We need a big floor-standing six-axis robot arm for people who build production cells: panel handling, press tending, loading boards from racks onto conveyors. We sell through integrators, not to factories. They add their own gripper and hoses, and their fitters do the repairs, so a worn wrist or a dead motor must come off on site without stripping the rest of the arm. Plan on 4,000 a year. Arm and stand together should cost us no more than about 21,000 euros to make.

It carries 165 kg, centred up to 300 mm in front of the tool face and 150 mm off its axis, and reaches 2,655 mm to the wrist centre. I want at least 100 degrees a second on the three big axes and 160 on the wrist, repeating within 0.1 mm. It must turn a full circle with no dead sector. The cells need its mounting face 500 mm above the floor on a stand we supply, with the wrist centre getting 300 mm below that face. Keep arm plus stand under 1,350 kg, for the integrators' fork trucks. The tool face is ISO 9409-1-125-6-M10. It works at IP54 and 0 to 45 °C, and ISO 10218-1 applies, including hard stops that hold at full load and speed.

The control cabinet exists and stands apart. It has three 400 V amplifiers of 20 A (50 peak) and three of 8 A (16 peak), and should average 2.5 kW. One power and one signal cable arrive behind the robot at floor level. The gripper needs air, 24 V and a few signals near the elbow. We have our own machining, sheet-metal, welding, paint and assembly halls. Outside we can call on iron, steel and light-metal foundries, forges, moulders, gear and spring makers, heat treaters, electronics assemblers and the usual drive and bearing suppliers.

The designer's answer:

**What the load does to each axis**

The load weighs 1,619 N. Its centre lies 515 mm from J5: 215 of hand and 300 in front of the tool face. With the 150 mm offset the lever is 536 mm, so J4 and J5 each see 868 N m, and about 40 more for the hand. J6 sees 243 N m.

With the forearm level, J3 carries the load at 1,280 + 515 = 1,795 mm, which is 2,905 N m. Some 110 kg of forearm and wrist about 1 m out adds 1,080, so J3 holds about 4,000 N m. J2 is worst at 76 degrees forward. There the load alone gives 1,619 × 2.84 = 4,600 N m, and the arm's own weight about as much again: some 9,300.

J1's drive has no weight to hold, only inertia to start and stop. The load is 165 × 3.17² = 1,660 kg m², and I estimate 3,000 in all.

**Holding up J2**

A 20 A motor gives 30 N m. Through 201:1 at 80% that is 4,800 N m, half of what J2 needs. A drive twice the size would need a larger amplifier than the cabinet has. A counterweight 600 mm behind the shoulder would weigh 5,280 / (9.81 × 0.6) = 897 kg, which breaks the mass limit. A gas cylinder is compact but loses its charge, and the integrators' fitters would have to refill it.

So a can of coil springs swings on the turret and pulls a crank on the lower arm. At 76 degrees it pulls 23.8 kN on a 222 mm lever, 5,280 N m. That leaves the drive about 4,000 there, and I estimate 4,400 at most over the whole range. The rod strokes 209 mm. A single coil of the same rate that fits the closed length has 26 mm wire at most, and reaches 8 × 23,800 × 234 / (π × 26³) = 810 MPa before its curvature is counted. Three nested coils of 23, 18 and 14 mm wire stay under 700 with curvature included.

**Keeping weight off the elbow**

Three wrist motors weigh 34 kg. At the wrist they would add 34 × 9.81 × 1.28 = 430 N m to J3, which has nothing to spare. They sit at the elbow instead and drive three concentric shafts: a 55 mm tube, a 40 mm tube and a 17 mm rod. The price is that the J5 and J6 trains roll when J4 turns, and the controller must correct for it.

The forearm is A356 aluminium, 146 mm across with walls of 17 to 12 mm. At 15 mm that is 17 kg a metre, against 44 in iron. Its static bending stress near the rear is about 3,100 N m / 200,000 mm³ = 16 MPa, so stiffness governs. The wrist castings are aluminium too, to save weight.

**Six drives from two motors**

Two motor sizes keep purchasing and spares cheap: 30 N m for J1 to J3, and 12 N m for J4 to J6. All have brakes and absolute encoders. Cycloidal reducers share the load over many pins, take shocks, and contain the main bearings of each joint. A planetary gearbox with three arcminutes of play, a common figure, would move the tool face 2.5 mm at full reach.

| Axis | Overall ratio | Motor rpm at full speed | Rated N m | Needed N m |
|---|---|---|---|---|
| J1 | 167 | 3,630 at 130°/s | 3,100 | inertia only |
| J2 | 201 | 3,850 at 115°/s | 4,800 | 4,400 |
| J3 | 186 | 3,880 at 125°/s | 3,700 | 4,000 |
| J4 | 125 | 3,760 at 180°/s | 980 | 910 |
| J5 | 129 | 3,860 at 180°/s | 1,000 | 910 |
| J6 | 85 | 3,680 at 260°/s | 600 | 243 |

J1's peak of 7,800 N m starts 3,000 kg m² at 2.6 rad/s², so full speed takes about 0.9 s. J2's brake holds 35 × 201 = 7,000 N m.

**A full circle that still has a hard stop**

A dog meeting a fixed block loses the width of both, so it can't give a full circle. Here a dog under the turret pushes a lever 35 degrees aside before the lever lands, which allows 185 degrees each way. Full speed stores about ½ × 3,000 × 2.27² = 7.7 kJ. A square steel tube behind the lever folds first, then the dog's thin waist bends. All three are replaced after a crash. J2 and J3 land on polyurethane buffers; the energy that these must take at full load and speed has still to be worked out.

**Castings for the arm, tube for the stand**

At 4,000 a year, patterns pay for themselves, and cored sand castings put closed boxes where the twist is. Welded housings would need many fitted plates and stress relief. The base is grey iron, the cheapest. The turret, lower arm and elbow are ductile iron, because their stop lugs stand out and take the blows in bending. The lower arm is hollow with 11 mm walls. Machined faces carry 3 mm of stock.

The stand is straight work, so it is square tube and plate, sawn or laser-cut and welded. Flat covers are laser-cut without tools. The motors' rear caps repeat 12,000 times a year in each of two sizes and are moulded. The spur gears are hobbed, case-hardened and ground.

**A wrist that comes off whole**

The wrist has its own short shafts in their own bearings. Keyed muffs on them slide over the ends of the long inner shafts, so twelve M10 screws release the wrist. The 17 mm rod would whirl at about 2,240 rpm on a 958 mm span, and it runs at 2,210. Two bearings in a bush halfway cut the longest span to about 510 mm and lift that to about 7,900.

The J5 reducer's twelve screws hold 12 × 38 kN × 0.12 × 51 mm = 2,800 N m by friction, above the 2,450 peak. Two dowels only keep the hand's zero.

**Cables through the turning base**

The trunk, 42 mm across, rises through a pipe of 88 mm bore on the J1 axis, which keeps it out of the grease. It twists 185 degrees over 520 mm, or 356 degrees a metre; the cable is made for 360. Loops at J2 and J3 take up the bending. Air, 24 V and signals end on a panel at the elbow. The connector box at the back of the base takes the two cabinet cables, and a case on its panel holds four D cells that keep the encoders' counts.

**Building and servicing it**

The order is stand, base, J1 reducer, turret, lower arm, elbow, forearm, wrist and wrist motors. The balancer is closed in a press, and two M20 jacking bolts hold its rod out while the pins go in. Harness, covers, grease and mastering follow. Every motor comes off with four screws from outside. Spare threads on the castings take the integrators' brackets.

**Check against the brief**

- Payload: within the ratings of J4, J5 and J6. J4, the tightest, has 980 - 868 = 112 N m left for the hand; that would take 53 kg hung at the tool face, and the whole hand is lighter. J2 is still open. Missed at J3: about 4,000 N m with the forearm level, against the reducer's 3,700. The motor can hold 4,460, so it works, but frequent moves near that pose shorten that reducer's life. J3 must take J2's reducer instead, good for 30 × 201 × 80% = 4,800 N m at 115°/s. It is wider and 17 kg heavier, so the arm and elbow castings must be redrawn. The reducer alone adds up to 17 × 9.81 × 1.075 = 180 N m at J2, which makes some 4,600 of its 4,800, so J2's moment must be summed again from the new weights. The model that follows still has J3's smaller reducer and the old arm and elbow castings; it can't be released like that.
- Reach: met, 2,655 mm at J2's 76 degrees.
- Speeds: met, 115 deg/s or more on the big axes and 180 or more on the wrist.
- Full circle: met, ±185 degrees.
- Wrist below the mounting face: met, 350 mm.
- Stand height of 500 mm, tool face (six M10 on 125 mm) and amplifier currents (20 A for J1 to J3, 8 A for J4 to J6): met.
- Supplies: met. Both cabinet cables plug in behind the base. Air, and 24 V with four signals, go in beside them by a coupling and a small socket of their own, and reach the elbow.
- Mass: missed. With the stand, the pieces come to 1,332 kg, before harness and grease. J3's larger reducer makes that 1,349, and its castings grow too. Weight must come off elsewhere, first from the base, turret and lower arm, which are 557 kg together; how much and where has to be worked out with the new castings.
- Repeatability, IP54, 0 to 45 °C, average power, ISO 10218-1 and the stops' energy: to be tested.
- Exchange on site: wrist and motors unbolt separately, but an axis must be propped first, since its brake leaves with its motor; to be tried with fitters. A prop from below isn't enough at J2, where the springs' 5,280 N m can throw up an empty arm of some 4,700. Before that motor comes off, two M20 jacking bolts must be run in against the spring disc, through the threads under the can's cover, where they take 23.8 / 2 = 12 kN each. At 76 degrees the disc stands 245 mm from the can's rear face, so two bolts of 280 mm, threaded all along, must go with every robot; they aren't in the model yet. A label on the turret, just under the motor, gives the warning.
- Cost: not costed. Parts and hours must be added up against the 21,000 euros before release. Two motor sizes, sand castings, a grey iron base and a tube stand serve it.

Other weak spots are mine to watch. The J1 cables have almost no margin in twist, so they need a longer upright run or a cable made for more. The wrist fork's thick nose may hold some shrinkage, so first castings should be cut open. The arm's J3 stop passes the elbow's neck with only about 4 mm to spare, between cast faces: their tolerances must be summed, and the stop cut back if they use that up.

design.py (build123d, millimetres) builds the pieces and their assembly, and ends with product, the parts list, where each made piece names the folder of its shop programs. Its other words: bodies: what moves as one, the first standing still; joins: how the copies of a body hold; joints: a tree, each at 0 in the pose drawn; stops: copies that meet at the end of a range; loops: pins that close a linkage; couples: gears, screws, belts and cables; followers: pushed along until they touch; springs: their two ends; order: each copy with the way it comes from, and how far; show: about six seconds of the product at work; stands: false if it is held, hung or bolted down; mounted: what a wall, door or bench holds; pushed: stays until it is moved on; yearly: how many are made in a year; spec: the ratings, loads, sizes and flows of such a product; drives: what moves each axis; tools: tool points with their payload; harnesses: wires and cables with their ends, holds and runs, cut to length; tolerances: datums, sizes and fits that matter, by piece. Part 1 of 5:

FILE: design.py
"""Six-axis floor robot with a spring balancer: 165 kg payload, 2,655 mm reach."""

import math
from functools import cache
from itertools import count
from typing import NamedTuple

from build123d import *


# ---------------------------------------------------------------- axes and pose
RISER_HIGH = 500  # lets the wrist work below the robot's feet
J2_OUT, J2_UP = 312, 670
ARM_LENGTH, ELBOW_OFFSET, FOREARM_LENGTH, HAND_LENGTH = 1075, 225, 1280, 215
POSE = {"J1": -132, "J2": 65.5, "J3": 22, "J4": -31, "J5": -90, "J6": 0}
# J3 counts from the lower arm. The controller also narrows it by J2's angle, to keep the forearm off the can and the base
RANGE = {"J1": (-185, 185), "J2": (-60, 76), "J3": (-233, 79), "J4": (-360, 360), "J5": (-125, 125), "J6": (-360, 360)}

# Each link has its frame: x forward, y to the robot's left, z up, with the robot at its zero.
BASE = Pos(0, 0, RISER_HIGH)  # the connector box faces +x
TURRET = BASE * Rot(0, 0, 180 + POSE["J1"])
ARM = TURRET * Pos(J2_OUT, 0, J2_UP) * Rot(0, POSE["J2"], 0)
ELBOW = ARM * Pos(0, 0, ARM_LENGTH) * Rot(0, POSE["J3"], 0)
FOREARM = ELBOW * Pos(0, 0, ELBOW_OFFSET)
WRIST = FOREARM * Pos(FOREARM_LENGTH, 0, 0) * Rot(POSE["J4"], 0, 0)
HAND = WRIST * Rot(0, POSE["J5"], 0)
TOOL = HAND * Rot(POSE["J6"], 0, 0)
X, Y, Z = Vector(1, 0, 0), Vector(0, 1, 0), Vector(0, 0, 1)

# ---------------------------------------------------------------- general sizes
STOCK = 3  # on the machined faces of castings
BEVEL = STOCK + 1  # cast on the rim of such a face, so that the cut leaves no square edge
SINK, BRUSHED = 0.5, 0.3  # how far the mouths of open holes and the edges of large sheets are broken
WASHER = 3
TIGHT, BUSH_TIGHT, PLAY = 0.02, 0.09, 0.06  # on the diameter of a bearing's seat, a pressed bush and a sliding shaft
BUSH_CLOSES = 0.07  # a bush is bored larger by as much as it closes when it is pressed in
PITCH = {3: 0.5, 4: 0.7, 5: 0.8, 6: 1, 8: 1.25, 10: 1.5, 12: 1.75, 16: 2, 20: 2.5, 24: 3}
TAP_DRILL = {3: 2.5, 4: 3.3, 5: 4.2, 6: 5, 8: 6.8, 10: 8.5, 12: 10.2, 16: 14, 20: 17.5, 24: 21}
CLEARANCE = {3: 3.4, 4: 4.5, 5: 5.5, 6: 6.6, 8: 9, 10: 11, 12: 13.5, 16: 17.5, 20: 24}
HEAD = {3: 5.5, 4: 7, 5: 8.5, 6: 10, 8: 13, 10: 16, 12: 18, 16: 24, 20: 30}  # ISO 4762
HEX_KEY = {3: 2.5, 4: 3, 5: 4, 6: 5, 8: 6, 10: 8, 12: 10, 16: 14, 20: 17}

# ---------------------------------------------------------------- base and turret
FOOT_X, FOOT_Y, FOOT_UNDER, FOOT_TOP = 345, 385, 8, 34
BASE_TOP, BASE_R = 170, 240
BOX_FRONT, BOX_REAR, BOX_HALF, BOX_TOP = 345, 460, 265, 166
TABLE_UNDER, TABLE_TOP, TABLE_R, TABLE_CENTRE = 290, 340, 300, (-25, -25)
PIPE_D, PIPE_BORE, PIPE_FOOT, PIPE_TOP = 100, 88, 128, 392
WELL_FLOOR, J1_PILOT = 158, 200  # the grease well under the J1 reducer, and the bore that centres it
J1_MOTOR_UP, J1_MOTOR_ANGLE = 450, -98
RIGHT_WALL, LEFT_WALL = (-47, -12), (357, 385)
CHEEK_R, CHEEK_FACE, J2_SEAT, J2_MOTOR_Y = 178, -70, 35, -129

# ---------------------------------------------------------------- balancer
PIVOT, BALANCER_Y = (-340, 634), 172  # the trunnions' x and z on the turret
CRANK = (-223, -11)  # the rod pin's x and z on the lower arm
CAN_R, CAN_BORE, CAN_REAR, CAN_MOUTH, CAN_FRONT, CAN_BOSS = 149, 272, -196, 322, 355, 168
ROD_D, ROD_THREAD, TRUNNION_D, ROD_PIN_D = 50, 24, 45, 40
TRUNNION_SHANK, ROD_PIN_SHANK = 56, 50  # their shoulders locate the can and the eye's bearing, clear of the cast faces
EYE_R, EYE_WIDTH, EYE_NECK = 50, 66, 66
# Three nested springs of alternate hand, 49 N/mm together, 13.5 to 23.8 kN. Over J2's whole range no wire's shear stress passes 700 MPa or swings by 300,
# and with their ends ground each stays 40 or more from solid.
# Wire, outside diameter, working coils, free length
SPRINGS = {"Outer spring": (23, 260, 8.25, 755), "Middle spring": (18, 207, 10, 750), "Inner spring": (14, 164, 12.25, 740)}
SPRING_D, SPRING_STEP = SPRINGS["Outer spring"][1], 9  # each stands on its own step of the disc
DISC_FROM_PIN = 579

# ---------------------------------------------------------------- lower arm, elbow, forearm, wrist
SHOULDER_R, SHOULDER_SIDES, HEAD_R, HEAD_SIDES = 182, (62, 262), 157, (200, 290)
ARM_WALL = 11
ARM_ROWS = [  # z along the arm, its rear and front edge, its right and left face
    (0, -150, 179, 66, 258), (120, -128, 180, 52, 258), (225, -94, 177, 48, 256), (333, -73, 173, 55, 254), (490, -66, 170, 79, 252),
    (658, -66, 173, 114, 256), (816, -80, 175, 146, 268), (912, -104, 172, 164, 278), (1000, -136, 163, 184, 285), (1075, -153, 154, 204, 286)]
CHANNEL_X, CHANNEL_FLOOR, COVER_Y = 62, 226, 272
RING_R, J3_SEAT, J3_MOTOR_Y = 158, 170, -7
PLATE_REAR, CASE_REAR, CASE_FRONT = 140, 160, 262
TUBE_D, FLARE_D, FOREARM_END = 146, 222, 1025
SLEEVE_D, SLEEVE_FROM, SLEEVE_TO, SLEEVE_SHEET = 176, 392, 862, 1.5
WRIST_REAR, WRIST_SIDES, NECK_HALF = -212, (-60, 62), 44
EAR_R, J5_SEAT, J5_COVER_Y = 110, -100, -158
SIDE_FLOOR, SIDE_RIM, SIDE_COVER = 84, 116, 8
J6_SEAT, NOSE_R, TOOL_PILOT = 160, 86, 40
COVER_SHEET = 2

# ---------------------------------------------------------------- gearing
J1_MODULE, J1_TEETH = 3, (35, 96)
WRIST_MODULE = 2
WRIST_TEETH = {"J4": (44, 68), "J5": (49, 63), "J6": (30, 50)}
WRIST_MOTOR_ANGLE = {"J4": 216, "J5": 144, "J6": 58}  # round the forearm's axis, from +y
WHEEL_PLANE, WHEEL_FACE = {"J4": 206, "J5": 188, "J6": 166}, 16
SIDE_TEETH = 50
CROSS_X = WRIST_MODULE * SIDE_TEETH  # from J5 to the second cross shaft
J4_TUBE, J5_TUBE, J6_ROD = (55, 43), (40, 28), 17
LARGE_MITRE, SMALL_MITRE = (2.5, 28, 11), (2, 24, 9)  # module, teeth, face
MITRE_BACKLASH = 0.16
SMALL_TOE, SMALL_HUB, LARGE_HUB = 20, 37, 62  # from the apex of a mitre pair
SHIM, END_FLOAT = 0.5, 0.2  # the shim behind each mitre gear is picked, from 0.3 to 0.7, to set its mesh
SHIMS = {"Small shim": (17, 24), "Large shim": (40, 50), "Quill shim": (63, 80)}  # DIN 988; the last takes up the quill's end play
KEYS = {17: (5, 3, 2.3), 24: (8, 4, 3.3), 35: (10, 5, 3.3), 40: (6, 3.5, 2.8), 55: (6, 3.5, 2.8), 120: (12, 5, 3.3)}  # width, depth in shaft and hub: DIN 6885, from 40 on smaller for the tubes' thin walls


# ================================================================ features
def seat_size(d):
    """A shaft that takes bearings, m5."""
    return d + (TIGHT if d > 30 else 0.6 * TIGHT)


def polar(r, angle, centre=(0, 0)):
    return centre[0] + r * math.cos(math.radians(angle)), centre[1] + r * math.sin(math.radians(angle))


def circle_of(r, count, first=0):
    return [polar(r, first + 360 * i / count) for i in range(count)]


def groups_of(r, count, step, middles):
    return [polar(r, middle + step * (i - (count - 1) / 2)) for middle in middles for i in range(count)]


def four(u, v):
    return [(u, v), (-u, v), (-u, -v), (u, -v)]


def oblong(u0, u1, v0, v1, r=0):
    return [(u0, v0, r), (u1, v0, r), (u1, v1, r), (u0, v1, r)]


def octagon(half, cut, r=0):
    a, b = half, half - cut
    return [(u, v, r) for u, v in ((a, -b), (a, b), (b, a), (-b, a), (-a, b), (-a, -b), (-b, -a), (b, -a))]


def facing(at, way, toward):
    """A frame at a point, with its z along way and its x along toward."""
    return Plane(origin=at, x_dir=toward, z_dir=way).location


def point(frame, *at):
    return (frame * Pos(*at)).position


def heading(frame, way):
    return point(frame, *way) - frame.position


def across(axis, at):
    """The sketch plane square to an axis; its coordinates are (y, z), (x, z) or (x, y)."""
    return {"x": Plane.YZ.offset(at), "y": Plane.XZ.offset(-at), "z": Plane.XY.offset(at)}[axis]


def outline(plane, corners):
    """A sketch through corners (u, v) or (u, v, radius)."""
    spans = []
    for i, corner in enumerate(corners):
        here, r = Vector(*corner[:2]), corner[2] if len(corner) > 2 else 0
        back, on = ((Vector(*corners[k % len(corners)][:2]) - here).normalized() for k in (i - 1, i + 1))
        half = math.radians(back.get_angle(on)) / 2
        spans.append((here + back * (r / math.tan(half)), here + (back + on).normalized() * (r / math.sin(half) - r), here + on * (r / math.tan(half))) if r else (here,))
    with BuildSketch(plane) as sketch:
        with BuildLine():
            for span, following in zip(spans, spans[1:] + spans[:1]):
                if len(span) == 3:
                    ThreePointArc(*span)
                Line(span[-1], following[0])
        make_face()
    return sketch.sketch


def merge(solid, mode=Mode.ADD, blend=0):
    """Adds a body to the part in hand or cuts it away; blend is the fillet where the two meet."""
    add(solid, mode=mode)
    if blend:
        fillet(edges(Select.NEW), blend)


def pad(axis, low, high, corners, edge=0, mode=Mode.ADD, blend=0):
    """An outline extruded along an axis; edge rounds the rims of both ends."""
    way = {"x": X, "y": Y, "z": Z}[axis]
    with BuildPart() as feature:
        extrude(outline(across(axis, low), corners), high - low, dir=way)
        if edge:
            ends = feature.faces().sort_by(Axis((0, 0, 0), way))
            fillet(ends[0].edges() + ends[-1].edges(), edge)
    merge(feature.part, mode, blend)


def seat_pad(axis, root, face, corners):
    """A cast pad with stock on its face, and a bevel round it."""
    way = {"x": X, "y": Y, "z": Z}[axis] * math.copysign(1, face - root)
    with BuildPart() as feature:
        extrude(outline(across(axis, root), corners), abs(face - root) + STOCK, dir=way)
        chamfer(feature.faces().sort_by(Axis((0, 0, 0), way))[-1].edges(), BEVEL)
    merge(feature.part)


def seat_rim(r, face, side=1):
    """The corners of the bevel on a round cast seat, from its stock down to its wall."""
    return (r - BEVEL, face + side * STOCK), (r, face + side * (STOCK - BEVEL))


def turn(axis, profile, centre=(0, 0), mode=Mode.ADD, blend=0):
    """A profile of (radius, height) corners revolved about an axis through centre."""
    way, side = {"x": (X, -Z), "y": (Y, -Z), "z": (Z, -X)}[axis]
    origin = across(axis, 0).from_local_coords(centre)
    with BuildPart() as feature:
        revolve(outline(Plane(origin=origin, x_dir=side, z_dir=side.cross(way)), profile), Axis(origin, way))
    merge(feature.part, mode, blend)


def boss(axis, low, high, d, centre=(0, 0), edge=0, mode=Mode.ADD, blend=0):
    turn(axis, [(0, low), (d / 2, low, edge), (d / 2, high, edge), (0, high)], centre, mode, blend)


def flow(axis, sections, ruled=False, mode=Mode.ADD, blend=0):
    """A loft through (place on the axis, corners) sections."""
    with BuildPart() as feature:
        add(Solid.make_loft([outline(across(axis, at), corners).wire() for at, corners in sections], ruled))
    merge(feature.part, mode, blend)


class Seat(NamedTuple):
    """A round machined face, with the bore or the air above it; inner leaves a spigot standing."""
    at: tuple
    up: Vector
    d: float
    height: float = STOCK + 1
    inner: float = 0
    lead: float = 0  # chamfer at the mouth of a bore

    def solid(self):
        r, h, c = self.d / 2, self.height, self.lead
        rim = [(r, h - c), (r + c, h)] if c else [(r, h)]
        with BuildPart() as tool:
            turn("z", [(self.inner / 2, 0), (r, 0), *rim, (self.inner / 2, h)])
        return tool.part.solid().moved(Plane(origin=self.at, z_dir=self.up).location)


class Drill(NamedTuple):
    """A drilled hole, tapped to thread deep or reamed if it says so; lead is the countersink at its mouth."""
    at: tuple
    way: Vector
    d: float
    depth: float
    tap: int = 0
    thread: float = 0
    reamed: bool = False
    lead: float = 0

    def solid(self):
        return drilled_room(self.d, self.depth, self.tap, self.thread, self.lead).moved(Plane(origin=self.at, z_dir=self.way).location)


@cache
def drilled_room(d, depth, tap, thread, lead):
    r = (tap or d) / 2
    mouth = [(r + lead, 0), (r, lead)] if lead else [(r, 0)]
    with BuildPart() as tool:
        turn("z", [(0, 0), *mouth, *[(r, thread), (d / 2, thread)] * bool(tap), (d / 2, depth), (0, depth + 0.3 * d)] if depth else [(0, 0), (r + lead, 0), (0, r + lead)])
    return tool.part.solid()


def tapped(at, way, size, thread, depth=0):
    return Drill(at, way, TAP_DRILL[size], depth or thread + 3 * PITCH[size], size, thread)


def countersunk(*holes):
    return [hole._replace(lead=SINK) for hole in holes]


def countersink(at, way, d, lead=SINK):
    """Breaks the mouth of a hole that is drilled from elsewhere."""
    return Drill(at, way, d, 0, lead=lead)


def zero_hole(at, way, depth=8):
    """A mastering hole. Each axis has one on either link; a gauge's pins enter both when it stands at zero"""
    return Drill(at, Vector(way), 6, depth, reamed=True)


def rim_zero_hole(axis, level, r, angle, centre=(0, 0)):
    plane = across(axis, level)
    at = plane.from_local_coords(polar(r, angle, centre))
    return zero_hole(at, (plane.from_local_coords(centre) - at).normalized())


def machine(cuts):
    """Takes the seats, then the holes, from the part in hand."""
    for _, alike in sorted({(isinstance(c, Drill), -c.d): [k for k in cuts if type(k) is type(c) and k.d == c.d] for c in cuts}.items()):
        add([cut.solid() for cut in alike], mode=Mode.SUBTRACT)


class Bolts(NamedTuple):
    """A group of screws. The joint's face is z = 0 of frame; the heads bear grip above it, sunk by sink, each on a washer (bore, diameter, thickness) if one is given."""
    frame: Location
    spots: list
    size: int
    length: int
    grip: float
    sink: float = 0
    standard: str = "ISO4762"
    washer: tuple = (0, 0, 0)

    def on(self, frame):
        return self._replace(frame=frame * self.frame)

    def heads(self):
        return [self.frame * Pos(x, y, self.grip) for x, y in self.spots]

    def seats(self):
        return [head * Pos(0, 0, -self.washer[2]) for head in self.heads()]

    def clear(self, depth=0):
        up, top = heading(self.frame, Z), self.grip + self.sink
        holes = [Drill(point(self.frame, x, y, top), -up, CLEARANCE[self.size], depth or top + 1) for x, y in self.spots]
        return holes + [Seat(seat.position, up, max(HEAD[self.size] + 2, self.washer[1] + 1), self.sink + self.washer[2]) for seat in self.seats() if self.sink]

    def tapped(self, depth=0):
        thread = math.ceil(self.length - self.grip + 2 * PITCH[self.size])
        return [tapped(point(self.frame, x, y, 0), -heading(self.frame, Z), self.size, thread, depth) for x, y in self.spots]


class Round(NamedTuple):
    """A turned piece along z from 0: (diameter, up to z) steps outside and inside."""
    outside: list
    inside: list = ()
    chamfer: float = 0.5

    def contour(self, steps, side):
        """The (radius, z) corners of the outside (side 1) or the bore (side -1), with every sharp edge chamfered."""
        c, corners = self.chamfer, [(steps[0][0] / 2 - side * self.chamfer, 0), (steps[0][0] / 2, self.chamfer)]
        for (d, z), (following, _) in zip(steps, steps[1:]):
            r, s = d / 2, following / 2
            corners += [(r, z), (s - side * c, z), (s, z + c)] if side * (s - r) > 0 else [(r, z - c), (r - side * c, z), (s, z)]
        d, z = steps[-1]
        return corners + [(d / 2, z - c), (d / 2 - side * c, z)]

    def revolve(self):
        bore = self.contour(self.inside, -1) if self.inside else [(0, 0), (0, self.outside[-1][1])]
        turn("z", self.contour(self.outside, 1) + bore[::-1])


def tooth_flank(module, teeth, backlash):
    """(radius, half angle) along an involute flank of 20 degrees, from root to tip."""
    pitch_r = module * teeth / 2
    base_r = pitch_r * math.cos(math.radians(20))
    involute = lambda r: math.tan(math.acos(min(1, base_r / r))) - math.acos(min(1, base_r / r))
    at_pitch = (math.pi * module / 2 - backlash) / (2 * pitch_r) + involute(pitch_r)
    return [(r, at_pitch - involute(r)) for r in (pitch_r + module * k for k in (-1.25, -0.8, 0.1, 1.05))]


# Taken off each tooth, in modules: the hob leaves the teeth full, and this is ground off their flanks after hardening, to ISO 1328 grade 6
BACKLASH = 0.05


def cut_teeth(module, teeth, low, high):
    """Hobs the part in hand about z; a tooth stands on +x."""
    flank = [(r, math.pi / teeth - half) for r, half in tooth_flank(module, teeth, BACKLASH * module)]
    left, right = ([(r * math.cos(a), side * r * math.sin(a)) for r, a in flank] for side in (1, -1))
    with BuildSketch(Plane.XY.offset(low)) as gap:
        with BuildLine():
            Polyline(left[1], left[0], right[0], right[1])
            ThreePointArc(*left[1:])
            ThreePointArc(*right[1:])
            Polyline(left[3], (flank[3][0] + 1, 0), right[3])
        make_face()
    extrude([gap.sketch.face().rotate(Axis.Z, 360 * (i + 0.5) / teeth) for i in range(teeth)], high - low, dir=Z, mode=Mode.SUBTRACT)


def keyway(bore, low, high):
    width, _, depth = KEYS[bore]
    pad("z", low, high, oblong(0, bore / 2 + depth, -width / 2, width / 2), mode=Mode.SUBTRACT)


def key_body(shaft, middle, length, mode=Mode.ADD):
    """A round-ended key on the +x side of a shaft along z, or its seat."""
    width, sunk, proud = KEYS[shaft]
    with BuildSketch(Plane.YZ.offset(shaft / 2 - sunk)) as slot:
        with Locations((0, middle)):
            SlotOverall(length, width, rotation=90)
    extrude(slot.sketch, sunk + proud - 0.3, mode=mode)


def meshed(angle, line, teeth, other_teeth):
    """The angle of a spur gear that stands in direction line from one that is turned by angle."""
    return line + 180 + 180 / other_teeth - (angle - line) * teeth / other_teeth


# ================================================================ bought units
class Reducer(NamedTuple):
    """A two-stage cycloidal reducer along z, output toward +z; z = 0 is the face that its case seats on."""
    name: str
    ratio: int
    case: list  # (diameter, from, to)
    race: float  # bore of the two main bearings
    section: float
    rear: float  # the carrier's two ends
    face: float
    flange: tuple  # diameter and thickness of the output flange
    bore: float
    grams: tuple  # case, carrier, one main bearing, input


REDUCER = {
    "J1": Reducer("hollow cycloidal reducer, RV-320C class, 61:1", 61, [(370, -8, 0), (470, 0, 118)], 310, 22, 0, 120, (340, 12), 120, (40000, 31000, 3200, 2000)),
    "J2": Reducer("cycloidal reducer, RV-500N class, 201:1", 201, [(290, -50, 0), (340, 0, 25), (286, 25, 60)], 236, 20, -50, 80, (250, 20), 33, (12000, 39000, 1900, 1200)),
    "J3": Reducer("cycloidal reducer, RV-380N class, 186:1", 186, [(256, -35, 0), (310, 0, 27), (254, 27, 48)], 212, 16, -35, 62, (228, 14), 33, (9000, 26000, 1200, 1300)),
    "J4": Reducer("hollow cycloidal reducer, RV-100C class, 81:1", 81, [(160, -25, 0), (210, 0, 41)], 124, 12, -25, 43, (170, 20), 68, (5200, 6200, 420, 700)),
    "J5": Reducer("cycloidal reducer, RV-100N class, 101:1 (100:1 with the case turning)", 101, [(160, -38, -26), (218, -26, 0), (160, 0, 34)], 128, 10, -38, 40, (136, 6), 44, (5400, 6300, 300, 1000)),
    "J6": Reducer("cycloidal reducer, RV-60N class, 51:1", 51, [(124, -22, 0), (172, 0, 32)], 96, 9, -22, 37, (120, 19), 24, (3600, 3400, 180, 220)),
}
# Where each sits on the link that holds its case, and on the link that holds its carrier
J1_ON_TURRET = J1_ON_BASE = facing((0, 0, TABLE_UNDER), -Z, X)
J2_ON_ARM = facing((0, J2_SEAT, 0), Y, X)
J2_ON_TURRET = Pos(J2_OUT, 0, J2_UP) * J2_ON_ARM
J3_ON_ELBOW = facing((0, J3_SEAT, 0), Y, X)
J3_ON_ARM = Pos(0, 0, ARM_LENGTH) * J3_ON_ELBOW
J4_ON_FOREARM = facing((FOREARM_END, 0, 0), X, Y)
J4_ON_WRIST = Pos(-FOREARM_LENGTH, 0, 0) * J4_ON_FOREARM
J5_ON_HAND = J5_ON_WRIST = facing((0, J5_SEAT, 0), Y, X)
J6_ON_HAND = facing((J6_SEAT, 0, 0), X, Y)
FLIP = Rot(180, 0, 0)
WRIST_WASHER = (10.5, 20, 2)  # hardened; spreads each screw's 30 kN to 137 MPa on the wrist body and the J5 cover
CASE_BOLTS = {
    "J1": Bolts(FLIP, groups_of(212, 3, 9, (-50, 35, 75, 115, 155, 218)), 16, 75, 48, 4),
    "J2": Bolts(Location(), circle_of(157, 24, 7.5), 12, 35, 12, 13),
    "J3": Bolts(Location(), circle_of(142, 16, 11.25), 12, 35, 14, 13),
    "J4": Bolts(Location(), circle_of(95, 12, 15), 8, 45, 31, 10),
    "J5": Bolts(FLIP, circle_of(96, 8, 22.5), 10, 65, 47, 11, washer=WRIST_WASHER),
    "J6": Bolts(Location(), circle_of(75, 12, 15), 8, 35, 23, 9),
}
# The J5 carrier's screws, at 38 kN each, hold 2,800 N m by friction at 0.12; two dowels between them keep the hand's zero
J5_BOLT_R, DOWEL = 51, (8, 24)
DOWEL_SLOT = (10, DOWEL[0] + PLAY / 2)  # radial, in the carrier: its pilot centres it, and the dowels only clock it
J5_DOWELS = [Pos(x, y, REDUCER["J5"].face) for x, y in circle_of(J5_BOLT_R, 2)]
CARRIER_BOLTS = {
    "J1": Bolts(Pos(0, 0, REDUCER["J1"].face) * FLIP, groups_of(132, 6, 15, (60, 180, 300)), 16, 130, 103, 17),
    "J2": Bolts(Pos(0, 0, REDUCER["J2"].face), groups_of(107, 7, 15, (90, 210, 330)), 16, 60, 35),
    "J3": Bolts(Pos(0, 0, REDUCER["J3"].face), groups_of(97, 5, 13, (90, 210, 330)) + groups_of(74, 3, 17, (90, 210, 330)), 12, 45, 26, STOCK),
    "J4": Bolts(Pos(0, 0, REDUCER["J4"].face), groups_of(76, 3, 17, (0, 90, 180, 270)), 10, 40, 24 + WRIST_WASHER[2], washer=WRIST_WASHER),
    "J5": Bolts(Pos(0, 0, REDUCER["J5"].face) * FLIP, circle_of(J5_BOLT_R, 12, 15), 10, 80, 60, 18),
    "J6": Bolts(Pos(0, 0, REDUCER["J6"].face), circle_of(50, 12, 15), 8, 20, 9, 9),
}
HOLD_FLANGE, CORD, GROOVE = 6, 3, 2.4
J5_PILOT, J4_PILOT = 78, 90


def main_bearing_levels(axis):
    r = REDUCER[axis]
    return r.rear + HOLD_FLANGE, r.face - r.flange[1] - r.section


def case_ring_bore(axis):
    """The O-ring lies in the case's seating face, round the spigot."""
    return REDUCER[axis].case[0][0] + 1


CARRIER_RING = {"J1": 300, "J4": 100, "J5": 116}  # bores of the O-rings on the hollow carriers, outside any screw whose head lies in the grease


def ring_groove(bore, side=1, face=0):
    turn("z", oblong(bore / 2 - 0.4, bore / 2 + CORD + 0.4, face, face + side * GROOVE), mode=Mode.SUBTRACT)


def make_reducer_case(axis):
    r, (low, high) = REDUCER[axis], main_bearing_levels(axis)
    with BuildPart() as case:
        for d, start, end in r.case:
            boss("z", start, end, d - PLAY)
        boss("z", r.rear - 10, r.face, r.race + r.section, mode=Mode.SUBTRACT)
        boss("z", r.rear - 10, low + r.section, r.race + 2 * r.section, mode=Mode.SUBTRACT)
        boss("z", high, r.face, r.race + 2 * r.section, mode=Mode.SUBTRACT)
        boss("z", high + r.section - 1, r.face, r.flange[0] + 1, mode=Mode.SUBTRACT)
        if axis == "J1":
            machine(CASE_BOLTS[axis].tapped())
            with PolarLocations(r.case[1][0] / 2, 18):
                with Locations((0, 0, 66)):
                    Box(10, 52, 22, mode=Mode.SUBTRACT)
        else:
            machine(CASE_BOLTS[axis].clear())
        ring_groove(case_ring_bore(axis), -1 if axis == "J5" else 1)
        if axis == "J5":
            ring_groove(case_ring_bore(axis), 1, r.case[1][1])
    return case.part


def make_reducer_carrier(axis):
    r, (low, high) = REDUCER[axis], main_bearing_levels(axis)
    with BuildPart() as carrier:
        boss("z", r.rear, r.face, r.race - PLAY)
        boss("z", r.rear, low - PLAY, r.race + r.section)
        boss("z", high + r.section + PLAY, r.face, r.flange[0] - PLAY)
        if axis == "J1":
            boss("z", r.face, r.face + 5, J1_PILOT - PLAY)
        if axis == "J4":
            boss("z", r.face, r.face + 5, J4_PILOT - PLAY)
        if axis == "J5":
            boss("z", r.face, r.face + 5, J5_PILOT - PLAY)
            boss("z", r.face - 4, r.face + 5, 62, mode=Mode.SUBTRACT)
            for x, _, _ in (place.position for place in J5_DOWELS):
                pad("z", r.face - DOWEL[1] / 2 - 2, r.face, [(x + u, v, DOWEL[0] / 2 - 0.5) for u, v in four(DOWEL_SLOT[0] / 2, DOWEL_SLOT[1] / 2)], mode=Mode.SUBTRACT)
        if axis == "J6":
            boss("z", r.face, r.face + 5, TOOL_PILOT - PLAY)
        boss("z", r.rear, r.face + 5 if axis in ("J1", "J4", "J5") else r.rear + 45, r.bore, mode=Mode.SUBTRACT)
        if axis not in ("J2", "J3"):
            boss("z", r.rear + 20, r.rear + 34, r.bore + 14, mode=Mode.SUBTRACT)  # the input's own bearing
        machine(CARRIER_BOLTS[axis].clear() if axis in ("J1", "J5") else CARRIER_BOLTS[axis].tapped())
        if axis in CARRIER_RING:
            ring_groove(CARRIER_RING[axis], -1, r.face)
    return carrier.part


def make_main_bearing(axis):
    r = REDUCER[axis]
    with BuildPart() as bearing:
        Round([(r.race + 2 * r.section, r.section)], [(r.race, r.section)], 1).revolve()
    return bearing.part


CENTRE_GEAR_UP, CENTRE_GEAR_FACE, CENTRE_BEARING_UP = 304, 26, 334
J4_SOCKET = 30  # how far the outer tube reaches into its reducer
SHORT_KEY, TUBE_KEY, MUFF_KEY = 14, 16, 25
MITRE_KEY, J6_APEX = (SMALL_TOE + SMALL_HUB) / 2, CROSS_X - J6_SEAT
INPUT_KEY = {"J5": -(LARGE_HUB + SMALL_HUB) / 2 - J5_SEAT, "J6": J6_APEX + MITRE_KEY}
SNAP_RING, SNAP_LAND = (117.6, 124.4, 1.5), 9.5  # over the centre gear's bearing: its groove, outside and thickness, and the sleeve beyond it
GEAR_WASHER, GEAR_PROUD = (6.6, 22, 2), 0.7  # a gear stands proud of its shaft's end, so that the washer clamps it


def gear_bolt(z, way):
    """The screw in a shaft's end at z, which draws a gear up to its shoulder."""
    return Bolts(facing((0, 0, z), way, X), [(0, 0)], 6, 12, GEAR_PROUD + GEAR_WASHER[2], standard="ISO7380", washer=GEAR_WASHER)


J6_INPUT_BOLT = gear_bolt(J6_APEX + SMALL_TOE, -Z)


def make_reducer_input(axis):
    """The input sleeve or shaft that runs in the reducer's carrier."""
    r = REDUCER[axis]
    with BuildPart() as shaft:
        boss("z", r.rear, r.rear + 44, r.bore - PLAY)
        boss("z", r.rear + 20 + PLAY, r.rear + 34 - PLAY, r.bore + 14 - PLAY)
        if axis == "J1":
            groove = TABLE_UNDER - CENTRE_BEARING_TOP
            top = groove - SNAP_RING[2] - SNAP_LAND
            boss("z", top, r.rear - 1, r.bore + TIGHT)
            turn("z", oblong(SNAP_RING[0] / 2, r.bore, groove - SNAP_RING[2] - 0.1, groove), mode=Mode.SUBTRACT)
            boss("z", r.rear - 1, r.rear, r.bore - PLAY)
            boss("z", TABLE_UNDER - CENTRE_GEAR_UP, -2, r.bore + 16)
            key_body(r.bore, TABLE_UNDER - CENTRE_GEAR_UP - 14, 25)
            boss("z", top, r.face, PIPE_D + 4, mode=Mode.SUBTRACT)
        if axis == "J4":
            boss("z", r.rear, r.face, J4_TUBE[1], mode=Mode.SUBTRACT)
            boss("z", r.rear, r.rear + J4_SOCKET + 2, J4_TUBE[0] + PLAY, mode=Mode.SUBTRACT)
            keyway(J4_TUBE[0], r.rear, r.rear + J4_SOCKET + 2)
        if axis == "J5":
            boss("z", r.rear, -LARGE_HUB - J5_SEAT, r.bore - PLAY)
            boss("z", r.rear, -SMALL_HUB - J5_SEAT, J5_TUBE[0] + TIGHT)
            key_body(J5_TUBE[0], INPUT_KEY[axis], TUBE_KEY, Mode.SUBTRACT)
        if axis == "J6":
            boss("z", J6_APEX + SMALL_HUB, r.rear, r.bore - PLAY)
            boss("z", J6_APEX + SMALL_TOE, r.rear, seat_size(J6_ROD))
            key_body(J6_ROD, INPUT_KEY[axis], SHORT_KEY, Mode.SUBTRACT)
            machine(J6_INPUT_BOLT.tapped())
    return shaft.part


class Motor(NamedTuple):
    """A servo motor along z: the flange's face at 0, the shaft toward +z, the sockets toward +x."""
    name: str
    frame: float
    corner: float
    flange: float
    length: float
    pilot: float
    shaft: tuple  # diameter, length
    bolts: Bolts
    cap: tuple  # height of the plate, height and diameter of the encoder's dome
    grams: tuple  # stator, rotor, one bearing, brake, encoder
    plug: tuple  # the power plug: diameter, thread, depth on the socket, height and length of the angled outlet
    plug_pitch: float


MAIN = Motor("AC servo motor 5.5 kW 400 V, 30 N m at 20 A, 4000 rpm, with 35 N m brake, winding thermistor and sealed absolute encoder", 174, 50, 18, 198, 114.3, (35, 70),
             Bolts(FLIP, circle_of(100, 4, 45), 12, 35, 18), (17, 52, 100), (16500, 6000, 300, 2600, 300), (43, 40, 12, 42, 56), 1.5)
SMALL = Motor("AC servo motor 2.7 kW 400 V, 12 N m at 8 A, 4000 rpm, with 12 N m brake, winding thermistor and sealed absolute encoder", 130, 40, 14, 148, 110, (24, 40),
              Bolts(FLIP, circle_of(72.5, 4, 45), 8, 25, 14), (14, 42, 84), (7200, 2500, 130, 1200, 250), (28, 23, 12, 42, 52), 1)
HUB_GAP = 10  # from a motor's flange to the gear on its shaft
ENCODER_SOCKET_UP, POWER_SOCKET_IN = 16, 28


def cap_bolts(m):
    return Bolts(Pos(0, 0, -m.length) * FLIP, circle_of(m.frame / 2 - 11, 4, 45), 4, 25, m.cap[0])


def motor_ring_bore(m):
    return round(m.pilot) + 2


def shaft_end_hole(m):
    return tapped((0, 0, m.shaft[1]), -Z, 8, 22)


def motor_levels(m):
    """Where the front bearing, the rear bearing and the brake begin."""
    return -22, -m.length + 36, -m.length + 6


def make_motor_stator(m):
    half, d, foot = m.frame / 2, m.shaft[0], m.plug[0] / 2 + 4
    front, rear, brake = motor_levels(m)
    with BuildPart() as stator:
        pad("z", -m.flange, 0, octagon(half, 7))
        pad("z", -m.length, -m.flange, octagon(half - 1, m.corner, 4))
        pad("z", -m.length, -m.length + 52, octagon(half, m.corner, 4))
        boss("z", 0, 5, m.pilot - PLAY)
        pad("x", half - 2, half + 6, oblong(-foot, foot, -m.length + POWER_SOCKET_IN - foot, -m.length + POWER_SOCKET_IN + foot, 4))
        boss("x", half, half + 20, m.plug[1], (0, -m.length + POWER_SOCKET_IN))  # M40 or M23 power socket
        turn("z", [(0, 5), (d / 2 + 4, 5), (d / 2 + 4, front + 16 + PLAY), (d + 4, front + 16 + PLAY), (d + 4, front - 2), (half * 0.6, front - 2), (half * 0.6, rear + 18),
                   (d + 4, rear + 18), (d + 4, rear - PLAY), (d / 2 + 4, rear - PLAY), (d / 2 + 4, brake + 26), (half * 0.7, brake + 26), (half * 0.7, brake),
                   (d / 2 + 4, brake), (d / 2 + 4, -m.length), (0, -m.length)], mode=Mode.SUBTRACT)
        ring_groove(motor_ring_bore(m), -1)
        machine(m.bolts.clear() + cap_bolts(m).tapped())
    return stator.part


def make_motor_rotor(m):
    (d, length), (front, rear, _) = m.shaft, motor_levels(m)
    with BuildPart() as rotor:
        boss("z", HUB_GAP, length, d - PLAY / 2, edge=0.5)
        boss("z", -m.length + 2, HUB_GAP, d + 6 - PLAY)
        boss("z", -m.length - 14, 0, 12)
        boss("z", rear + 16 + PLAY, front - PLAY, d + 14)
        boss("z", rear + 21, front - 5, m.frame * 0.6 - 2)  # magnets
        key_body(d, (HUB_GAP + length) / 2, length - HUB_GAP - 6)
        machine([shaft_end_hole(m)])
    return rotor.part


def make_motor_bearing(m):
    with BuildPart() as bearing:
        Round([(2 * m.shaft[0] + 8 - PLAY, 16)], [(m.shaft[0] + 6, 16)]).revolve()
    return bearing.part


def make_motor_brake(m):
    with BuildPart() as brake:
        Round([(m.frame * 0.7, 17), (m.frame * 0.62, 26)], [(m.shaft[0] + 7, 26)]).revolve()
    return brake.part


def make_encoder(m):
    with BuildPart() as encoder:
        boss("z", -m.length - 30, -m.length, m.cap[2] - 22, edge=2)
        pad("x", 0, m.frame / 2 + 2, oblong(-12, 12, -m.length - ENCODER_SOCKET_UP - 10, -m.length - 3, 2))
        boss("x", 0, m.frame / 2 + 18, 12, (0, -m.length - ENCODER_SOCKET_UP))  # M12 socket
        boss("z", -m.length - 16, -m.length, 13, mode=Mode.SUBTRACT)
    return encoder.part


INPUT_GEAR_END = {"J2": J2_SEAT + REDUCER["J2"].rear + 25 - J2_MOTOR_Y, "J3": J3_SEAT + REDUCER["J3"].rear + 25 - J3_MOTOR_Y}


def make_input_gear(axis):
    """The reducer's own input gear, in the frame of the motor that carries it."""
    (d, length), end = MAIN.shaft, INPUT_GEAR_END[axis]
    with BuildPart() as gear:
        turn("z", [(d / 2, HUB_GAP), (28, HUB_GAP), (28, length + 10), (15.75, length + 24), (15.75, end), (4.5, end), (4.5, length + 1), (d / 2, length + 1)])
        keyway(d, HUB_GAP, length + 1)
        cut_teeth(2.25, 12, end - 23, end)
    return gear.part


BEARINGS = {"6003": (17, 35, 10), "6803": (17, 26, 5), "6903": (17, 30, 7), "6208": (40, 80, 18), "6908": (40, 62, 12), "6911": (55, 80, 13), "6824": (120, 150, 16), "NA6908": (40, 62, 40)}
CENTRE_BEARING_TOP = CENTRE_BEARING_UP + BEARINGS["6824"][2]


def make_bearing_ring(number, inner):
    """One ring of a rolling bearing on z = 0; the inner one carries the rolling set, drawn as a bead."""
    bore, outside, width = BEARINGS[number]
    middle, bead = (bore + outside) / 4, min((outside - bore) / 7, width / 3)
    with BuildPart() as ring:
        turn("z", oblong(bore / 2, middle - bead / 3, 0, width, 0.3) if inner else oblong(middle + bead / 3, outside / 2, 0, width, 0.3))
        b = bead + (0 if inner else PLAY)
        turn("z", [(middle - b, width / 2), (middle, width / 2 - b), (middle + b, width / 2), (middle, width / 2 + b)], mode=Mode.ADD if inner else Mode.SUBTRACT)
    return ring.part


def make_mitre_gear(sizes, bore, hub_d, hub_end):
    """A stock mitre gear: apex at the origin, hub toward +z, a tooth and the keyway on +x."""
    module, teeth, face = sizes
    k = math.sqrt(0.5)
    cone = module * teeth / 2 / k
    toe = 1 - face / cone
    on_heel = lambda rise: ((cone + rise) * k, (cone - rise) * k)
    tip, root = on_heel(module), on_heel(-1.6 * module)
    flank = [(r - cone, (math.pi * k / teeth - half) * r) for r, half in tooth_flank(module, teeth / k, MITRE_BACKLASH)]
    flank.append((1.6 * module, flank[-1][1]))
    corners = [Vector(on_heel(rise)[0], side * w, on_heel(rise)[1]) for side in (1, -1) for rise, w in flank[::side]]
    gap = Solid.make_loft([Wire.make_polygon([c * s for c in corners]) for s in (toe - 0.05, 1.05)], True)
    with BuildPart() as gear:
        turn("z", [(bore / 2, root[1] * toe), (root[0] * toe, root[1] * toe), (tip[0] * toe, tip[1] * toe), tip, root, (hub_d / 2, root[1]),
                   (hub_d / 2, hub_end - 1), (bore / 2 + 2.6, hub_end - 1), (bore / 2 + 2.6, hub_end), (bore / 2, hub_end)])
        add([gap.rotate(Axis.Z, 360 * (i + 0.5) / teeth) for i in range(teeth)], mode=Mode.SUBTRACT)
        keyway(bore, 0, hub_end)
    return gear.part


def make_key(shaft, length):
    with BuildPart() as key:
        key_body(shaft, 0, length)
    return key.part


@cache
def make_screw(standard, size, length):
    """A socket cap screw (ISO 4762) or button head screw (ISO 7380); the head bears on z = 0."""
    r, tip = size / 2, [(0, -length), (size / 2 - 0.6, -length), (size / 2, 0.6 - length)]
    head_r, high = (HEAD[size] / 2, size) if standard == "ISO4762" else ({5: 4.75, 6: 5.25}[size], 0.55 * size)
    crown = [(head_r, 0.9 * high), (0.88 * head_r, high)] if standard == "ISO4762" else [(head_r, 0.15 * high), (0.9 * head_r, 0.4 * high), (0.45 * head_r, high)]
    with BuildPart() as screw:
        turn("z", [*tip, (r, 0), (head_r, 0), *crown, (0, high)])
        with BuildSketch(Plane.XY.offset(high)):
            RegularPolygon((HEX_KEY[size] if standard == "ISO4762" else HEX_KEY[size] - 1) / 2, 6, major_radius=False)
        extrude(amount=-0.55 * high, mode=Mode.SUBTRACT)
    return screw.part


@cache
def make_ring(bore, outside, width):
    """A washer or a lip seal."""
    with BuildPart() as ring:
        Round([(outside, width)], [(bore, width)], 0.3).revolve()
    return ring.part


def make_shim(name):
    bore, outside = SHIMS[name]
    with BuildPart() as shim:
        turn("z", oblong(bore / 2 + PLAY, outside / 2 - PLAY, 0, SHIM))
    return shim.part


def make_snap_ring():
    bore, outside, thick = SNAP_RING
    with BuildPart() as ring:
        turn("z", oblong(bore / 2, outside / 2, 0, thick))
        pad("z", 0, thick, oblong(0, outside, -2, 2), mode=Mode.SUBTRACT)
    return ring.part


def make_o_ring(bore, cord=CORD):
    with BuildPart() as ring:
        Torus((bore + cord) / 2, cord / 2)
    return ring.part


def dowel_hole(at, way):
    return Drill(at, way, DOWEL[0], DOWEL[1] / 2 + 2, reamed=True)


def make_dowel():
    with BuildPart() as dowel:
        Round([DOWEL], chamfer=0.8).revolve()
    return dowel.part


ROD_NUT_FLATS, ROD_NUT_HIGH = 36, 24  # ISO 7042


def make_rod_nut():
    with BuildPart() as nut:
        with BuildSketch():
            RegularPolygon(ROD_NUT_FLATS / 2, 6, major_radius=False)
            Circle(ROD_THREAD / 2, mode=Mode.SUBTRACT)
        extrude(amount=ROD_NUT_HIGH)
    return nut.part


def make_grease_nipple():
    with BuildPart() as nipple:
        with BuildSketch():
            RegularPolygon(7, 6, major_radius=False)
        extrude(amount=5)
        turn("z", [(0, -8), (5, -8), (5, 1), (2.5, 6), (2.5, 9), (3.3, 11), (2, 13), (0, 13)])
    return nipple.part


def make_grease_plug():
    with BuildPart() as plug:
        turn("z", [(0, -8), (5, -8), (5, 0), (7, 0), (7, 3), (0, 3)])
        with BuildSketch(Plane.XY.offset(3)):
            RegularPolygon(2.5, 6, major_radius=False)
        extrude(amount=-5, mode=Mode.SUBTRACT)
    return plug.part


# Length, width and thickness of the end stops' buffers. Those of J2 and J3 give over half their thickness before a lug nears their screws' heads
BUFFER = {"J2 buffer": (64, 60, 40), "J3 buffer": (58, 34, 30), "Buffer": (54, 34, 10)}
BUFFER_PITCH = {"arm": 20, "wrist": 38}  # the wrist's holes stand to either side of its bearing bore
BUFFER_BOLTS = {link: Bolts(Location(), [(-pitch / 2, 0), (pitch / 2, 0)], 5, 10, 3) for link, pitch in BUFFER_PITCH.items()}


def make_buffer(name):
    (length, width, thick), bolts = BUFFER[name], BUFFER_BOLTS["wrist" if name == "Buffer" else "arm"]
    with BuildPart() as buffer:
        pad("z", 0, thick, oblong(-length / 2, length / 2, -width / 2, width / 2, 4))
        machine(bolts._replace(sink=thick - bolts.grip).clear())
    return buffer.part


# ================================================================ base
FOOT_AT, ANCHOR_OFF, ANCHOR_SEAT = (268, 310), (22, -20), FOOT_TOP - 2
FEET = four(*FOOT_AT)
GUSSET_ROWS = [(222, 160, 40, 128), (372, 42, 32, 48), (382, 32, 32, 42)]  # a broad rib flows from the cone out to each foot: radius, top, half widths of crest and foot
GUSSET_ROOM, GUSSET_FLOOR = [(226, 126, 16, 90), (338, 40, 24, 32)], 30  # each is cored from the base's hollow, to walls of 24
ANCHORS = Bolts(Location(), [spot for side in (1, -1) for spot in four(FOOT_AT[0] + side * ANCHOR_OFF[0], FOOT_AT[1] + side * ANCHOR_OFF[1])], 20, 60, ANCHOR_SEAT + WASHER)
JACK_HOLES = four(322, 352) + four(300, 368)  # the first four hold the casting on the mill
PANEL_SHEET, PANEL_UP = 4, 93
PANEL_SIZE, PANEL_WINDOW = (260, 70), (238, 51)  # half widths and heights
GASKET, GASKET_SQUEEZED = 2, 1.7
BOX_FACE = facing((BOX_REAR, 0, PANEL_UP), X, Y)
PANEL = BOX_FACE * Pos(0, 0, GASKET_SQUEEZED)
PANEL_BOLTS = Bolts(Location(), four(250, 50) + four(90, 61), 6, 16, GASKET_SQUEEZED + PANEL_SHEET)
FLOOR_BOLTS = Bolts(Pos(0, 0, FOOT_UNDER) * FLIP, circle_of(282, 6, 30), 6, 12, COVER_SHEET, standard="ISO7380")  # of the sheet that closes the base from below
BASE_OUTLET, OUTLET_DEPTH = facing((0, -268, 118), -Y, X), 119
# A sloping drilling leads from the well to that outlet. It starts square, on the flat end of a cast sump
DRAIN_D, DRAIN_LENGTH, DRAIN_SLOPE, SUMP = 7, 70, 28, (18, 34)
DRAIN_UP = Vector(0, *polar(1, DRAIN_SLOPE))
DRAIN_AT = point(BASE_OUTLET, 0, 0, 1 - OUTLET_DEPTH) + DRAIN_UP * DRAIN_LENGTH
EARTH_RING, EARTH_WASHER = 1, 0.7
# Each holds one lead's ring on a toothed washer; the thread and the face round it are masked from the paint
EARTH_BOLTS = Bolts(facing((BOX_FRONT + 14, -186, PANEL_UP), X, Z), [(-35, 0), (30, 0)], 6, 12, EARTH_RING + EARTH_WASHER)
BOND_BOLT = Bolts(PANEL * FLIP, [(-108, -34)], 6, 8, EARTH_RING + EARTH_WASHER)
# A brass bar ties the six motors' earth cores and screens to the power socket's leading PE contact, and to the base
EARTH_BAR, EARTH_PITCH, EARTH_BAR_AT = (92, 10, 12), 9, facing((BOX_FRONT + 14, -222, PANEL_UP), X, -Z)
EARTH_WAYS, EARTH_BAR_BOLTS = [EARTH_PITCH * (n - 3.5) for n in range(8)], Bolts(Location(), [(-41, 0), (41, 0)], 4, 20, EARTH_BAR[2])
# A wall parts the connector box from the base's hollow, which the cable pipe leaves open to splashes; the trunk passes it in a gland
BULKHEAD_WALL, GLAND_UP, GLAND_LENGTH = (262, 280), 74, 30
GLAND = facing((BULKHEAD_WALL[1], 0, GLAND_UP), X, Y)
GLAND_BOLTS = Bolts(Location(), four(46, 22), 6, 16, 8)
SPARE_BOLTS = Bolts(Pos(0, 0, BOX_TOP), [(x, y) for y in (-232, 232) for x in (408, 430)], 10, 12, 0)  # they keep the threads for a user's brackets clean
# J1's stop: a dog under the turret sweeps a trough in the base and swings a lever aside, which lands on a crush tube just past 185 degrees either way.
# The tube stands the drive's peak, 35 kN. In a crash it folds at about 150 kN until the lever lies on the pocket's wall, and then the dog bends back.
TROUGH, TROUGH_FLOOR, TUNNEL_TOP = (267, 334), 136, 118
SWING_PIVOT, SWING_SEAT, SWING_ANGLE, SWING_CRASH = (410, 0), 138, 35, 48
SWING_LENGTH, SWING_WIDTH, SWING_THICK, SWING_EYE = 170, 28, 25, 44
CRUSH_TUBE, CRUSH_LENGTH, CRUSH_FROM_PIVOT = (30, 4), 44, 102
CRUSH_TUBES = [Pos(*SWING_PIVOT, TROUGH_FLOOR + CRUSH_TUBE[0] / 2) * Rot(0, 0, -side * SWING_ANGLE) * facing((-CRUSH_FROM_PIVOT, side * SWING_WIDTH / 2, 0), Y * side, Z) for side in (1, -1)]
CRUSH_BOLT = Bolts(facing((-CRUSH_TUBE[0] / 2, 0, CRUSH_LENGTH - 12), X, Y), [(0, 0)], 6, 12, CRUSH_TUBE[1])
CRUSH_NICHE = oblong(-26, 26, -8, CRUSH_LENGTH, 10)  # milled; its end wall backs the tube
SWING_SCREW = (20, 30, 16, 22)  # ISO 7379: the shoulder's diameter and length, the thread's size and length
SWING_SCREW_UP = SWING_SEAT + SWING_THICK + 1.3 - SWING_SCREW[1]
INDEX_ANGLE, INDEX_R, INDEX_HALF, INDEX_FOOT, INDEX_HIGH, INDEX_SHEET = -36, 247, 20, 19, 120, 3  # the bracket whose edge shows where J1 stands
INDEX = Rot(0, 0, INDEX_ANGLE) * facing((INDEX_R, 0, BOX_TOP), Z, Y)
INDEX_BOLTS = Bolts(Location(), [(-10, -11), (10, -11)], 6, 12, INDEX_SHEET, standard="ISO7380")
J1_ZERO = (207, 150)


def panel_land(size=PANEL_SIZE, middle=PANEL_UP, r=6):
    return oblong(-size[0], size[0], middle - size[1], middle + size[1], r)


def swing_pocket():
    """Room for the lever to swing on while a crush tube folds; its wall then backs the lever out to the tip."""
    root = polar(SWING_WIDTH / 2 + 2, 90 - SWING_CRASH, SWING_PIVOT)
    near, far = (polar(reach, 180 - SWING_CRASH, root) for reach in (50, SWING_LENGTH + SWING_WIDTH / 2))
    side = [(SWING_PIVOT[0] + 31, near[1], 14), (*near, 10), (*far, 0), (290, 150, 0), (250, 126, 30), (220, 50, 100)]
    return side + [(x, -y, r) for x, y, r in side[::-1]]

def crush_niches(stock=0):
    with BuildPart() as niche:
        pad("x", -CRUSH_TUBE[0] / 2, CRUSH_TUBE[0], [(u - math.copysign(stock, u), v - stock, r) for u, v, r in CRUSH_NICHE])
    return [niche.part.moved(place) for place in CRUSH_TUBES]


def foot_gussets(rows, floor, foot_r, crest_r):
    """The four ribs, or the rooms in them."""
    with BuildPart() as gusset:
        flow("x", [(r, [(-foot, floor, foot_r), (foot, floor, foot_r), (crest, top, crest_r), (-crest, top, crest_r)]) for r, top, crest, foot in rows], ruled=True)
    return [gusset.part.rotate(Axis.Z, math.degrees(math.atan2(y, x))) for x, y in FEET]


@cache
def base_casting():
    with BuildPart() as base:
        pad("z", FOOT_UNDER, FOOT_TOP, [(s * u, t * v, 20) for s, t in four(1, 1) for u, v in [(FOOT_X, FOOT_Y - 26), (FOOT_X - 26, FOOT_Y)][::s * t]], edge=4)
        turn("z", [(0, 20), (318, 20), (318, FOOT_TOP - 2), (282, 42, 40), (BASE_R + 6, 128, 60), (BASE_R, 150), (BASE_R, BASE_TOP + STOCK), (0, BASE_TOP + STOCK)])
        side = [(100, 206), (BOX_FRONT - 6, 196, 40), (BOX_FRONT, BOX_HALF, 12), (BOX_REAR - 1, BOX_HALF, 3)]
        pad("z", 14, BOX_TOP, side + [(c[0], -c[1], *c[2:]) for c in side[::-1]], edge=2.5)
        pad("x", BOX_REAR - 10, BOX_REAR + STOCK, panel_land())
        for low in (-BOX_HALF - 4, BOX_HALF - 4):
            pad("y", low, low + 8, oblong(378, 422, 24, 126, 6))
        for foot in FEET:
            boss("z", -STOCK, 12, 104, foot)
        add(foot_gussets(GUSSET_ROWS, 20, 0, 24))
        pad("y", -268, -230, oblong(-19, 19, 60, 138, 18), edge=4)
        turn("z", [(0, 0), (266, 0), (260, 24), (260, 48), (226, 136, 30), (160, 136), (154, 122, 4), (0, 122)], mode=Mode.SUBTRACT)
        add(foot_gussets(GUSSET_ROOM, GUSSET_FLOOR, 3, 10), mode=Mode.SUBTRACT)
        for side in (1, -1):  # pockets under the foot plate
            pad("z", 0, 20, oblong(-110, 110, 335 * side - 36, 335 * side + 36, 20), mode=Mode.SUBTRACT)
        pad("z", 0, 20, oblong(-331, -296, -130, 130, 10), mode=Mode.SUBTRACT)
        for low, high in ((190, BULKHEAD_WALL[0]), (BULKHEAD_WALL[1], BOX_FRONT + 30)):  # cable tunnel
            pad("x", low, high, oblong(-170, 170, 26, TUNNEL_TOP, 20), mode=Mode.SUBTRACT)
        pad("x", *BULKHEAD_WALL, oblong(-36, 36, GLAND_UP - 26, GLAND_UP + 26, 20), mode=Mode.SUBTRACT)
        pad("x", BOX_FRONT + 14, BOX_REAR + STOCK, panel_land(PANEL_WINDOW, r=14), mode=Mode.SUBTRACT)
        turn("z", oblong(176, BASE_R + 1, BASE_TOP - 1, 200), mode=Mode.SUBTRACT)
        roof = [(452, 68, 10), (376, 132, 20), (250, 165, 20), (186, 60, 20)]
        pad("z", TUNNEL_TOP, BOX_TOP - 10, roof + [(x, -y, r) for x, y, r in roof[::-1]])  # carries the stop's pocket
        turn("z", oblong(*TROUGH, TROUGH_FLOOR, 200, 5), mode=Mode.SUBTRACT)
        pad("z", TROUGH_FLOOR, BASE_TOP, swing_pocket(), mode=Mode.SUBTRACT)
        add(crush_niches(STOCK), mode=Mode.SUBTRACT)
        boss("z", TUNNEL_TOP - 8, SWING_SEAT + STOCK, 48, SWING_PIVOT)
        pad("x", -11, 11, oblong(-244, -116, 107, 142, 6))  # rib round the grease passage
        boss("z", 100, 200, PIPE_D - 2 * STOCK, mode=Mode.SUBTRACT)
        boss("z", WELL_FLOOR, 200, J1_PILOT - 2 * STOCK, mode=Mode.SUBTRACT)
        add(Seat(DRAIN_AT, DRAIN_UP, *SUMP).solid(), mode=Mode.SUBTRACT)
    return base.part


def base_cuts():
    return [*(Seat((*foot, 0), -Z, 110) for foot in FEET), Seat((0, 0, BASE_TOP), Z, 356),
            Seat((0, 0, BASE_TOP - 7), Z, J1_PILOT, 7, lead=0.5), Seat((0, 0, PIPE_FOOT), Z, PIPE_D - BUSH_TIGHT, WELL_FLOOR - PIPE_FOOT, lead=0.5),
            Seat((*SWING_PIVOT, SWING_SEAT), Z, 52), Seat((*SWING_PIVOT, SWING_SCREW_UP), Z, SWING_SCREW[0], SWING_SEAT - SWING_SCREW_UP), tapped((*SWING_PIVOT, SWING_SCREW_UP), -Z, SWING_SCREW[2], 28),
            zero_hole((*J1_ZERO, BOX_TOP), -Z, 12), *(hole for place in CRUSH_TUBES for hole in CRUSH_BOLT.on(place).tapped()),
            *(Seat((*spot, ANCHOR_SEAT), Z, 42) for spot in ANCHORS.spots), *ANCHORS.clear(), *countersunk(*(Drill((*spot, FOOT_TOP), -Z, 11, FOOT_TOP) for spot in JACK_HOLES)),
            *CARRIER_BOLTS["J1"].on(J1_ON_BASE).tapped(), *PANEL_BOLTS.on(BOX_FACE).tapped(), *INDEX_BOLTS.on(INDEX).tapped(),
            *GLAND_BOLTS.on(GLAND).tapped(), *EARTH_BOLTS.tapped(), *EARTH_BAR_BOLTS.on(EARTH_BAR_AT).tapped(), *FLOOR_BOLTS.tapped(), *SPARE_BOLTS.tapped(17.5),
            *countersunk(*(tapped((400, side * (BOX_HALF + 4), z), Y * -side, 12, 14) for side in (-1, 1) for z in (45, 105))),
            Drill(DRAIN_AT, -DRAIN_UP, DRAIN_D, DRAIN_LENGTH), *grease_ports("base")]


def make_base():
    with BuildPart() as base:
        add(base_casting())
        pad("x", BOX_REAR, BOX_REAR + STOCK, panel_land(), mode=Mode.SUBTRACT)
        add(crush_niches(), mode=Mode.SUBTRACT)
        machine(base_cuts())
    return base.part


SWING_HOLE = Drill((0, 0, SWING_THICK), -Z, SWING_SCREW[0], SWING_THICK + 2, reamed=True)


def make_swing_stop(holes=(SWING_HOLE,)):
    with BuildPart() as lever:
        with BuildSketch():
            with Locations((-SWING_LENGTH / 2, 0)):
                SlotCenterToCenter(SWING_LENGTH, SWING_WIDTH)
            Circle(SWING_EYE / 2)
            fillet(vertices().filter_by_position(Axis.X, -SWING_EYE / 2, -1), 20)
        extrude(amount=SWING_THICK)
        machine(holes)
    return lever.part


CRUSH_HOLES = [Drill(point(CRUSH_BOLT.frame, 0, 0, CRUSH_TUBE[0]), -X, d, depth) for d, depth in ((HEAD[6] + 1, 2 * CRUSH_TUBE[1]), (CLEARANCE[6], CRUSH_TUBE[0] + 1))]


def make_crush_tube():
    with BuildPart() as tube:
        add(make_square_tube(CRUSH_TUBE, CRUSH_LENGTH))
        machine(CRUSH_HOLES)
    return tube.part


def make_shoulder_screw():
    """Its shoulder stands on z = 0."""
    d, length, size, thread_length = SWING_SCREW
    with BuildPart() as screw:
        boss("z", -thread_length, 0, size)
        boss("z", 0, length, d - PLAY)
        boss("z", length, length + 14, 30, edge=1)
        with BuildSketch(Plane.XY.offset(length + 14)):
            RegularPolygon(5, 6, major_radius=False)
        extrude(amount=-9, mode=Mode.SUBTRACT)
    return screw.part


DOG = facing((300, 0, TABLE_UNDER), -Z, Y)
DOG_BOLTS = Bolts(Location(), four(56, 24), 20, 55, 26)  # class 12.9
DOG_LENGTH, DOG_TIP, DOG_THICK, DOG_FOOT = TABLE_UNDER - TROUGH_FLOOR - 5, 44, 86, 150
# Between its foot and its round nose the dog is a blade, which bends along the trough before its screws give: half its thickness, and how far below the turret
DOG_WAIST = [(DOG_THICK / 2, 32), (17, 46, 25), (13, 110, 16), (DOG_THICK / 2, 140)]


@cache
def stop_dog_casting():
    with BuildPart() as dog:
        pad("z", -STOCK, DOG_BOLTS.grip + 2, oblong(-DOG_FOOT / 2, DOG_FOOT / 2, -DOG_THICK / 2, DOG_THICK / 2, 12))
        turn("z", [(0, 0), (DOG_THICK / 2 - 1, 0), (DOG_THICK / 2 - 1, 44, 60), (DOG_TIP / 2, DOG_LENGTH, 3), (0, DOG_LENGTH)])
        for side in (1, -1):
            pad("y", -DOG_THICK / 2, DOG_THICK / 2, [(side * c[0], *c[1:]) for c in DOG_WAIST], mode=Mode.SUBTRACT, blend=3)
    return dog.part


def stop_dog_cuts():
    return [*(Drill((x, y, 0), Z, DOG_BOLTS.size + 1, DOG_BOLTS.grip + 4) for x, y in DOG_BOLTS.spots), *(Seat(head.position, Z, HEAD[DOG_BOLTS.size] + 2, 2) for head in DOG_BOLTS.heads())]


def make_stop_dog():
    with BuildPart() as dog:
        add(stop_dog_casting())
        pad("z", -STOCK, 0, four(DOG_FOOT, DOG_THICK), mode=Mode.SUBTRACT)
        machine(stop_dog_cuts())
    return dog.part


# ================================================================ turret
J2_CENTRE = (J2_OUT, J2_UP)
J1_MOTOR_AT = polar(J1_MODULE * sum(J1_TEETH) / 2, J1_MOTOR_ANGLE)
J1_MOTOR = facing((*J1_MOTOR_AT, J1_MOTOR_UP), -Z, -X)
J2_MOTOR = facing((J2_OUT, J2_MOTOR_Y, J2_UP), Y, -Z)
TRUNNION_REACH = BALANCER_Y - RIGHT_WALL[0]
TRUNNIONS = [facing((PIVOT[0], BALANCER_Y + side * TRUNNION_REACH, PIVOT[1]), Y * side, X) for side in (-1, 1)]
PIN_FLANGE, CAN_ROOM = 10, 7
TRUNNION_BOLTS = Bolts(Location(), circle_of(37, 6), 6, 16, 3.5, PIN_FLANGE - 3.5)
FORK_PADS, FORK_PAD_Y, FORK_PAD_TOP = (-183, 113), -327, 354  # seats of the fork-lift pockets
STOP_R, STOP_LUG, OVERTRAVEL = 226, (46, 66), 1  # the arm's lug, in degrees up from its +x
J2_STOPS = (STOP_LUG[1] - RANGE["J2"][0] + OVERTRAVEL, STOP_LUG[0] - RANGE["J2"][1] - OVERTRAVEL)
STOP_BLOCK = (130, 262, 36)  # from and to what radius each stop reaches, and its thickness at the tip
PIPE_SEAL, SEAL_UP = (PIPE_D, 120, 12), 364
DOME_TOP, PIPE_CAP_D, PIPE_CAP_UP = 378, 150, 381
DOME_LIP = (134, 383)  # diameter and top of a lip under the pipe cap's skirt, which keeps grit and splashes from the seal
LEFT_PAD_Y, LEFT_FLOOR, CHEEK_STEP = LEFT_WALL[1] + 4, (297, 332), -98
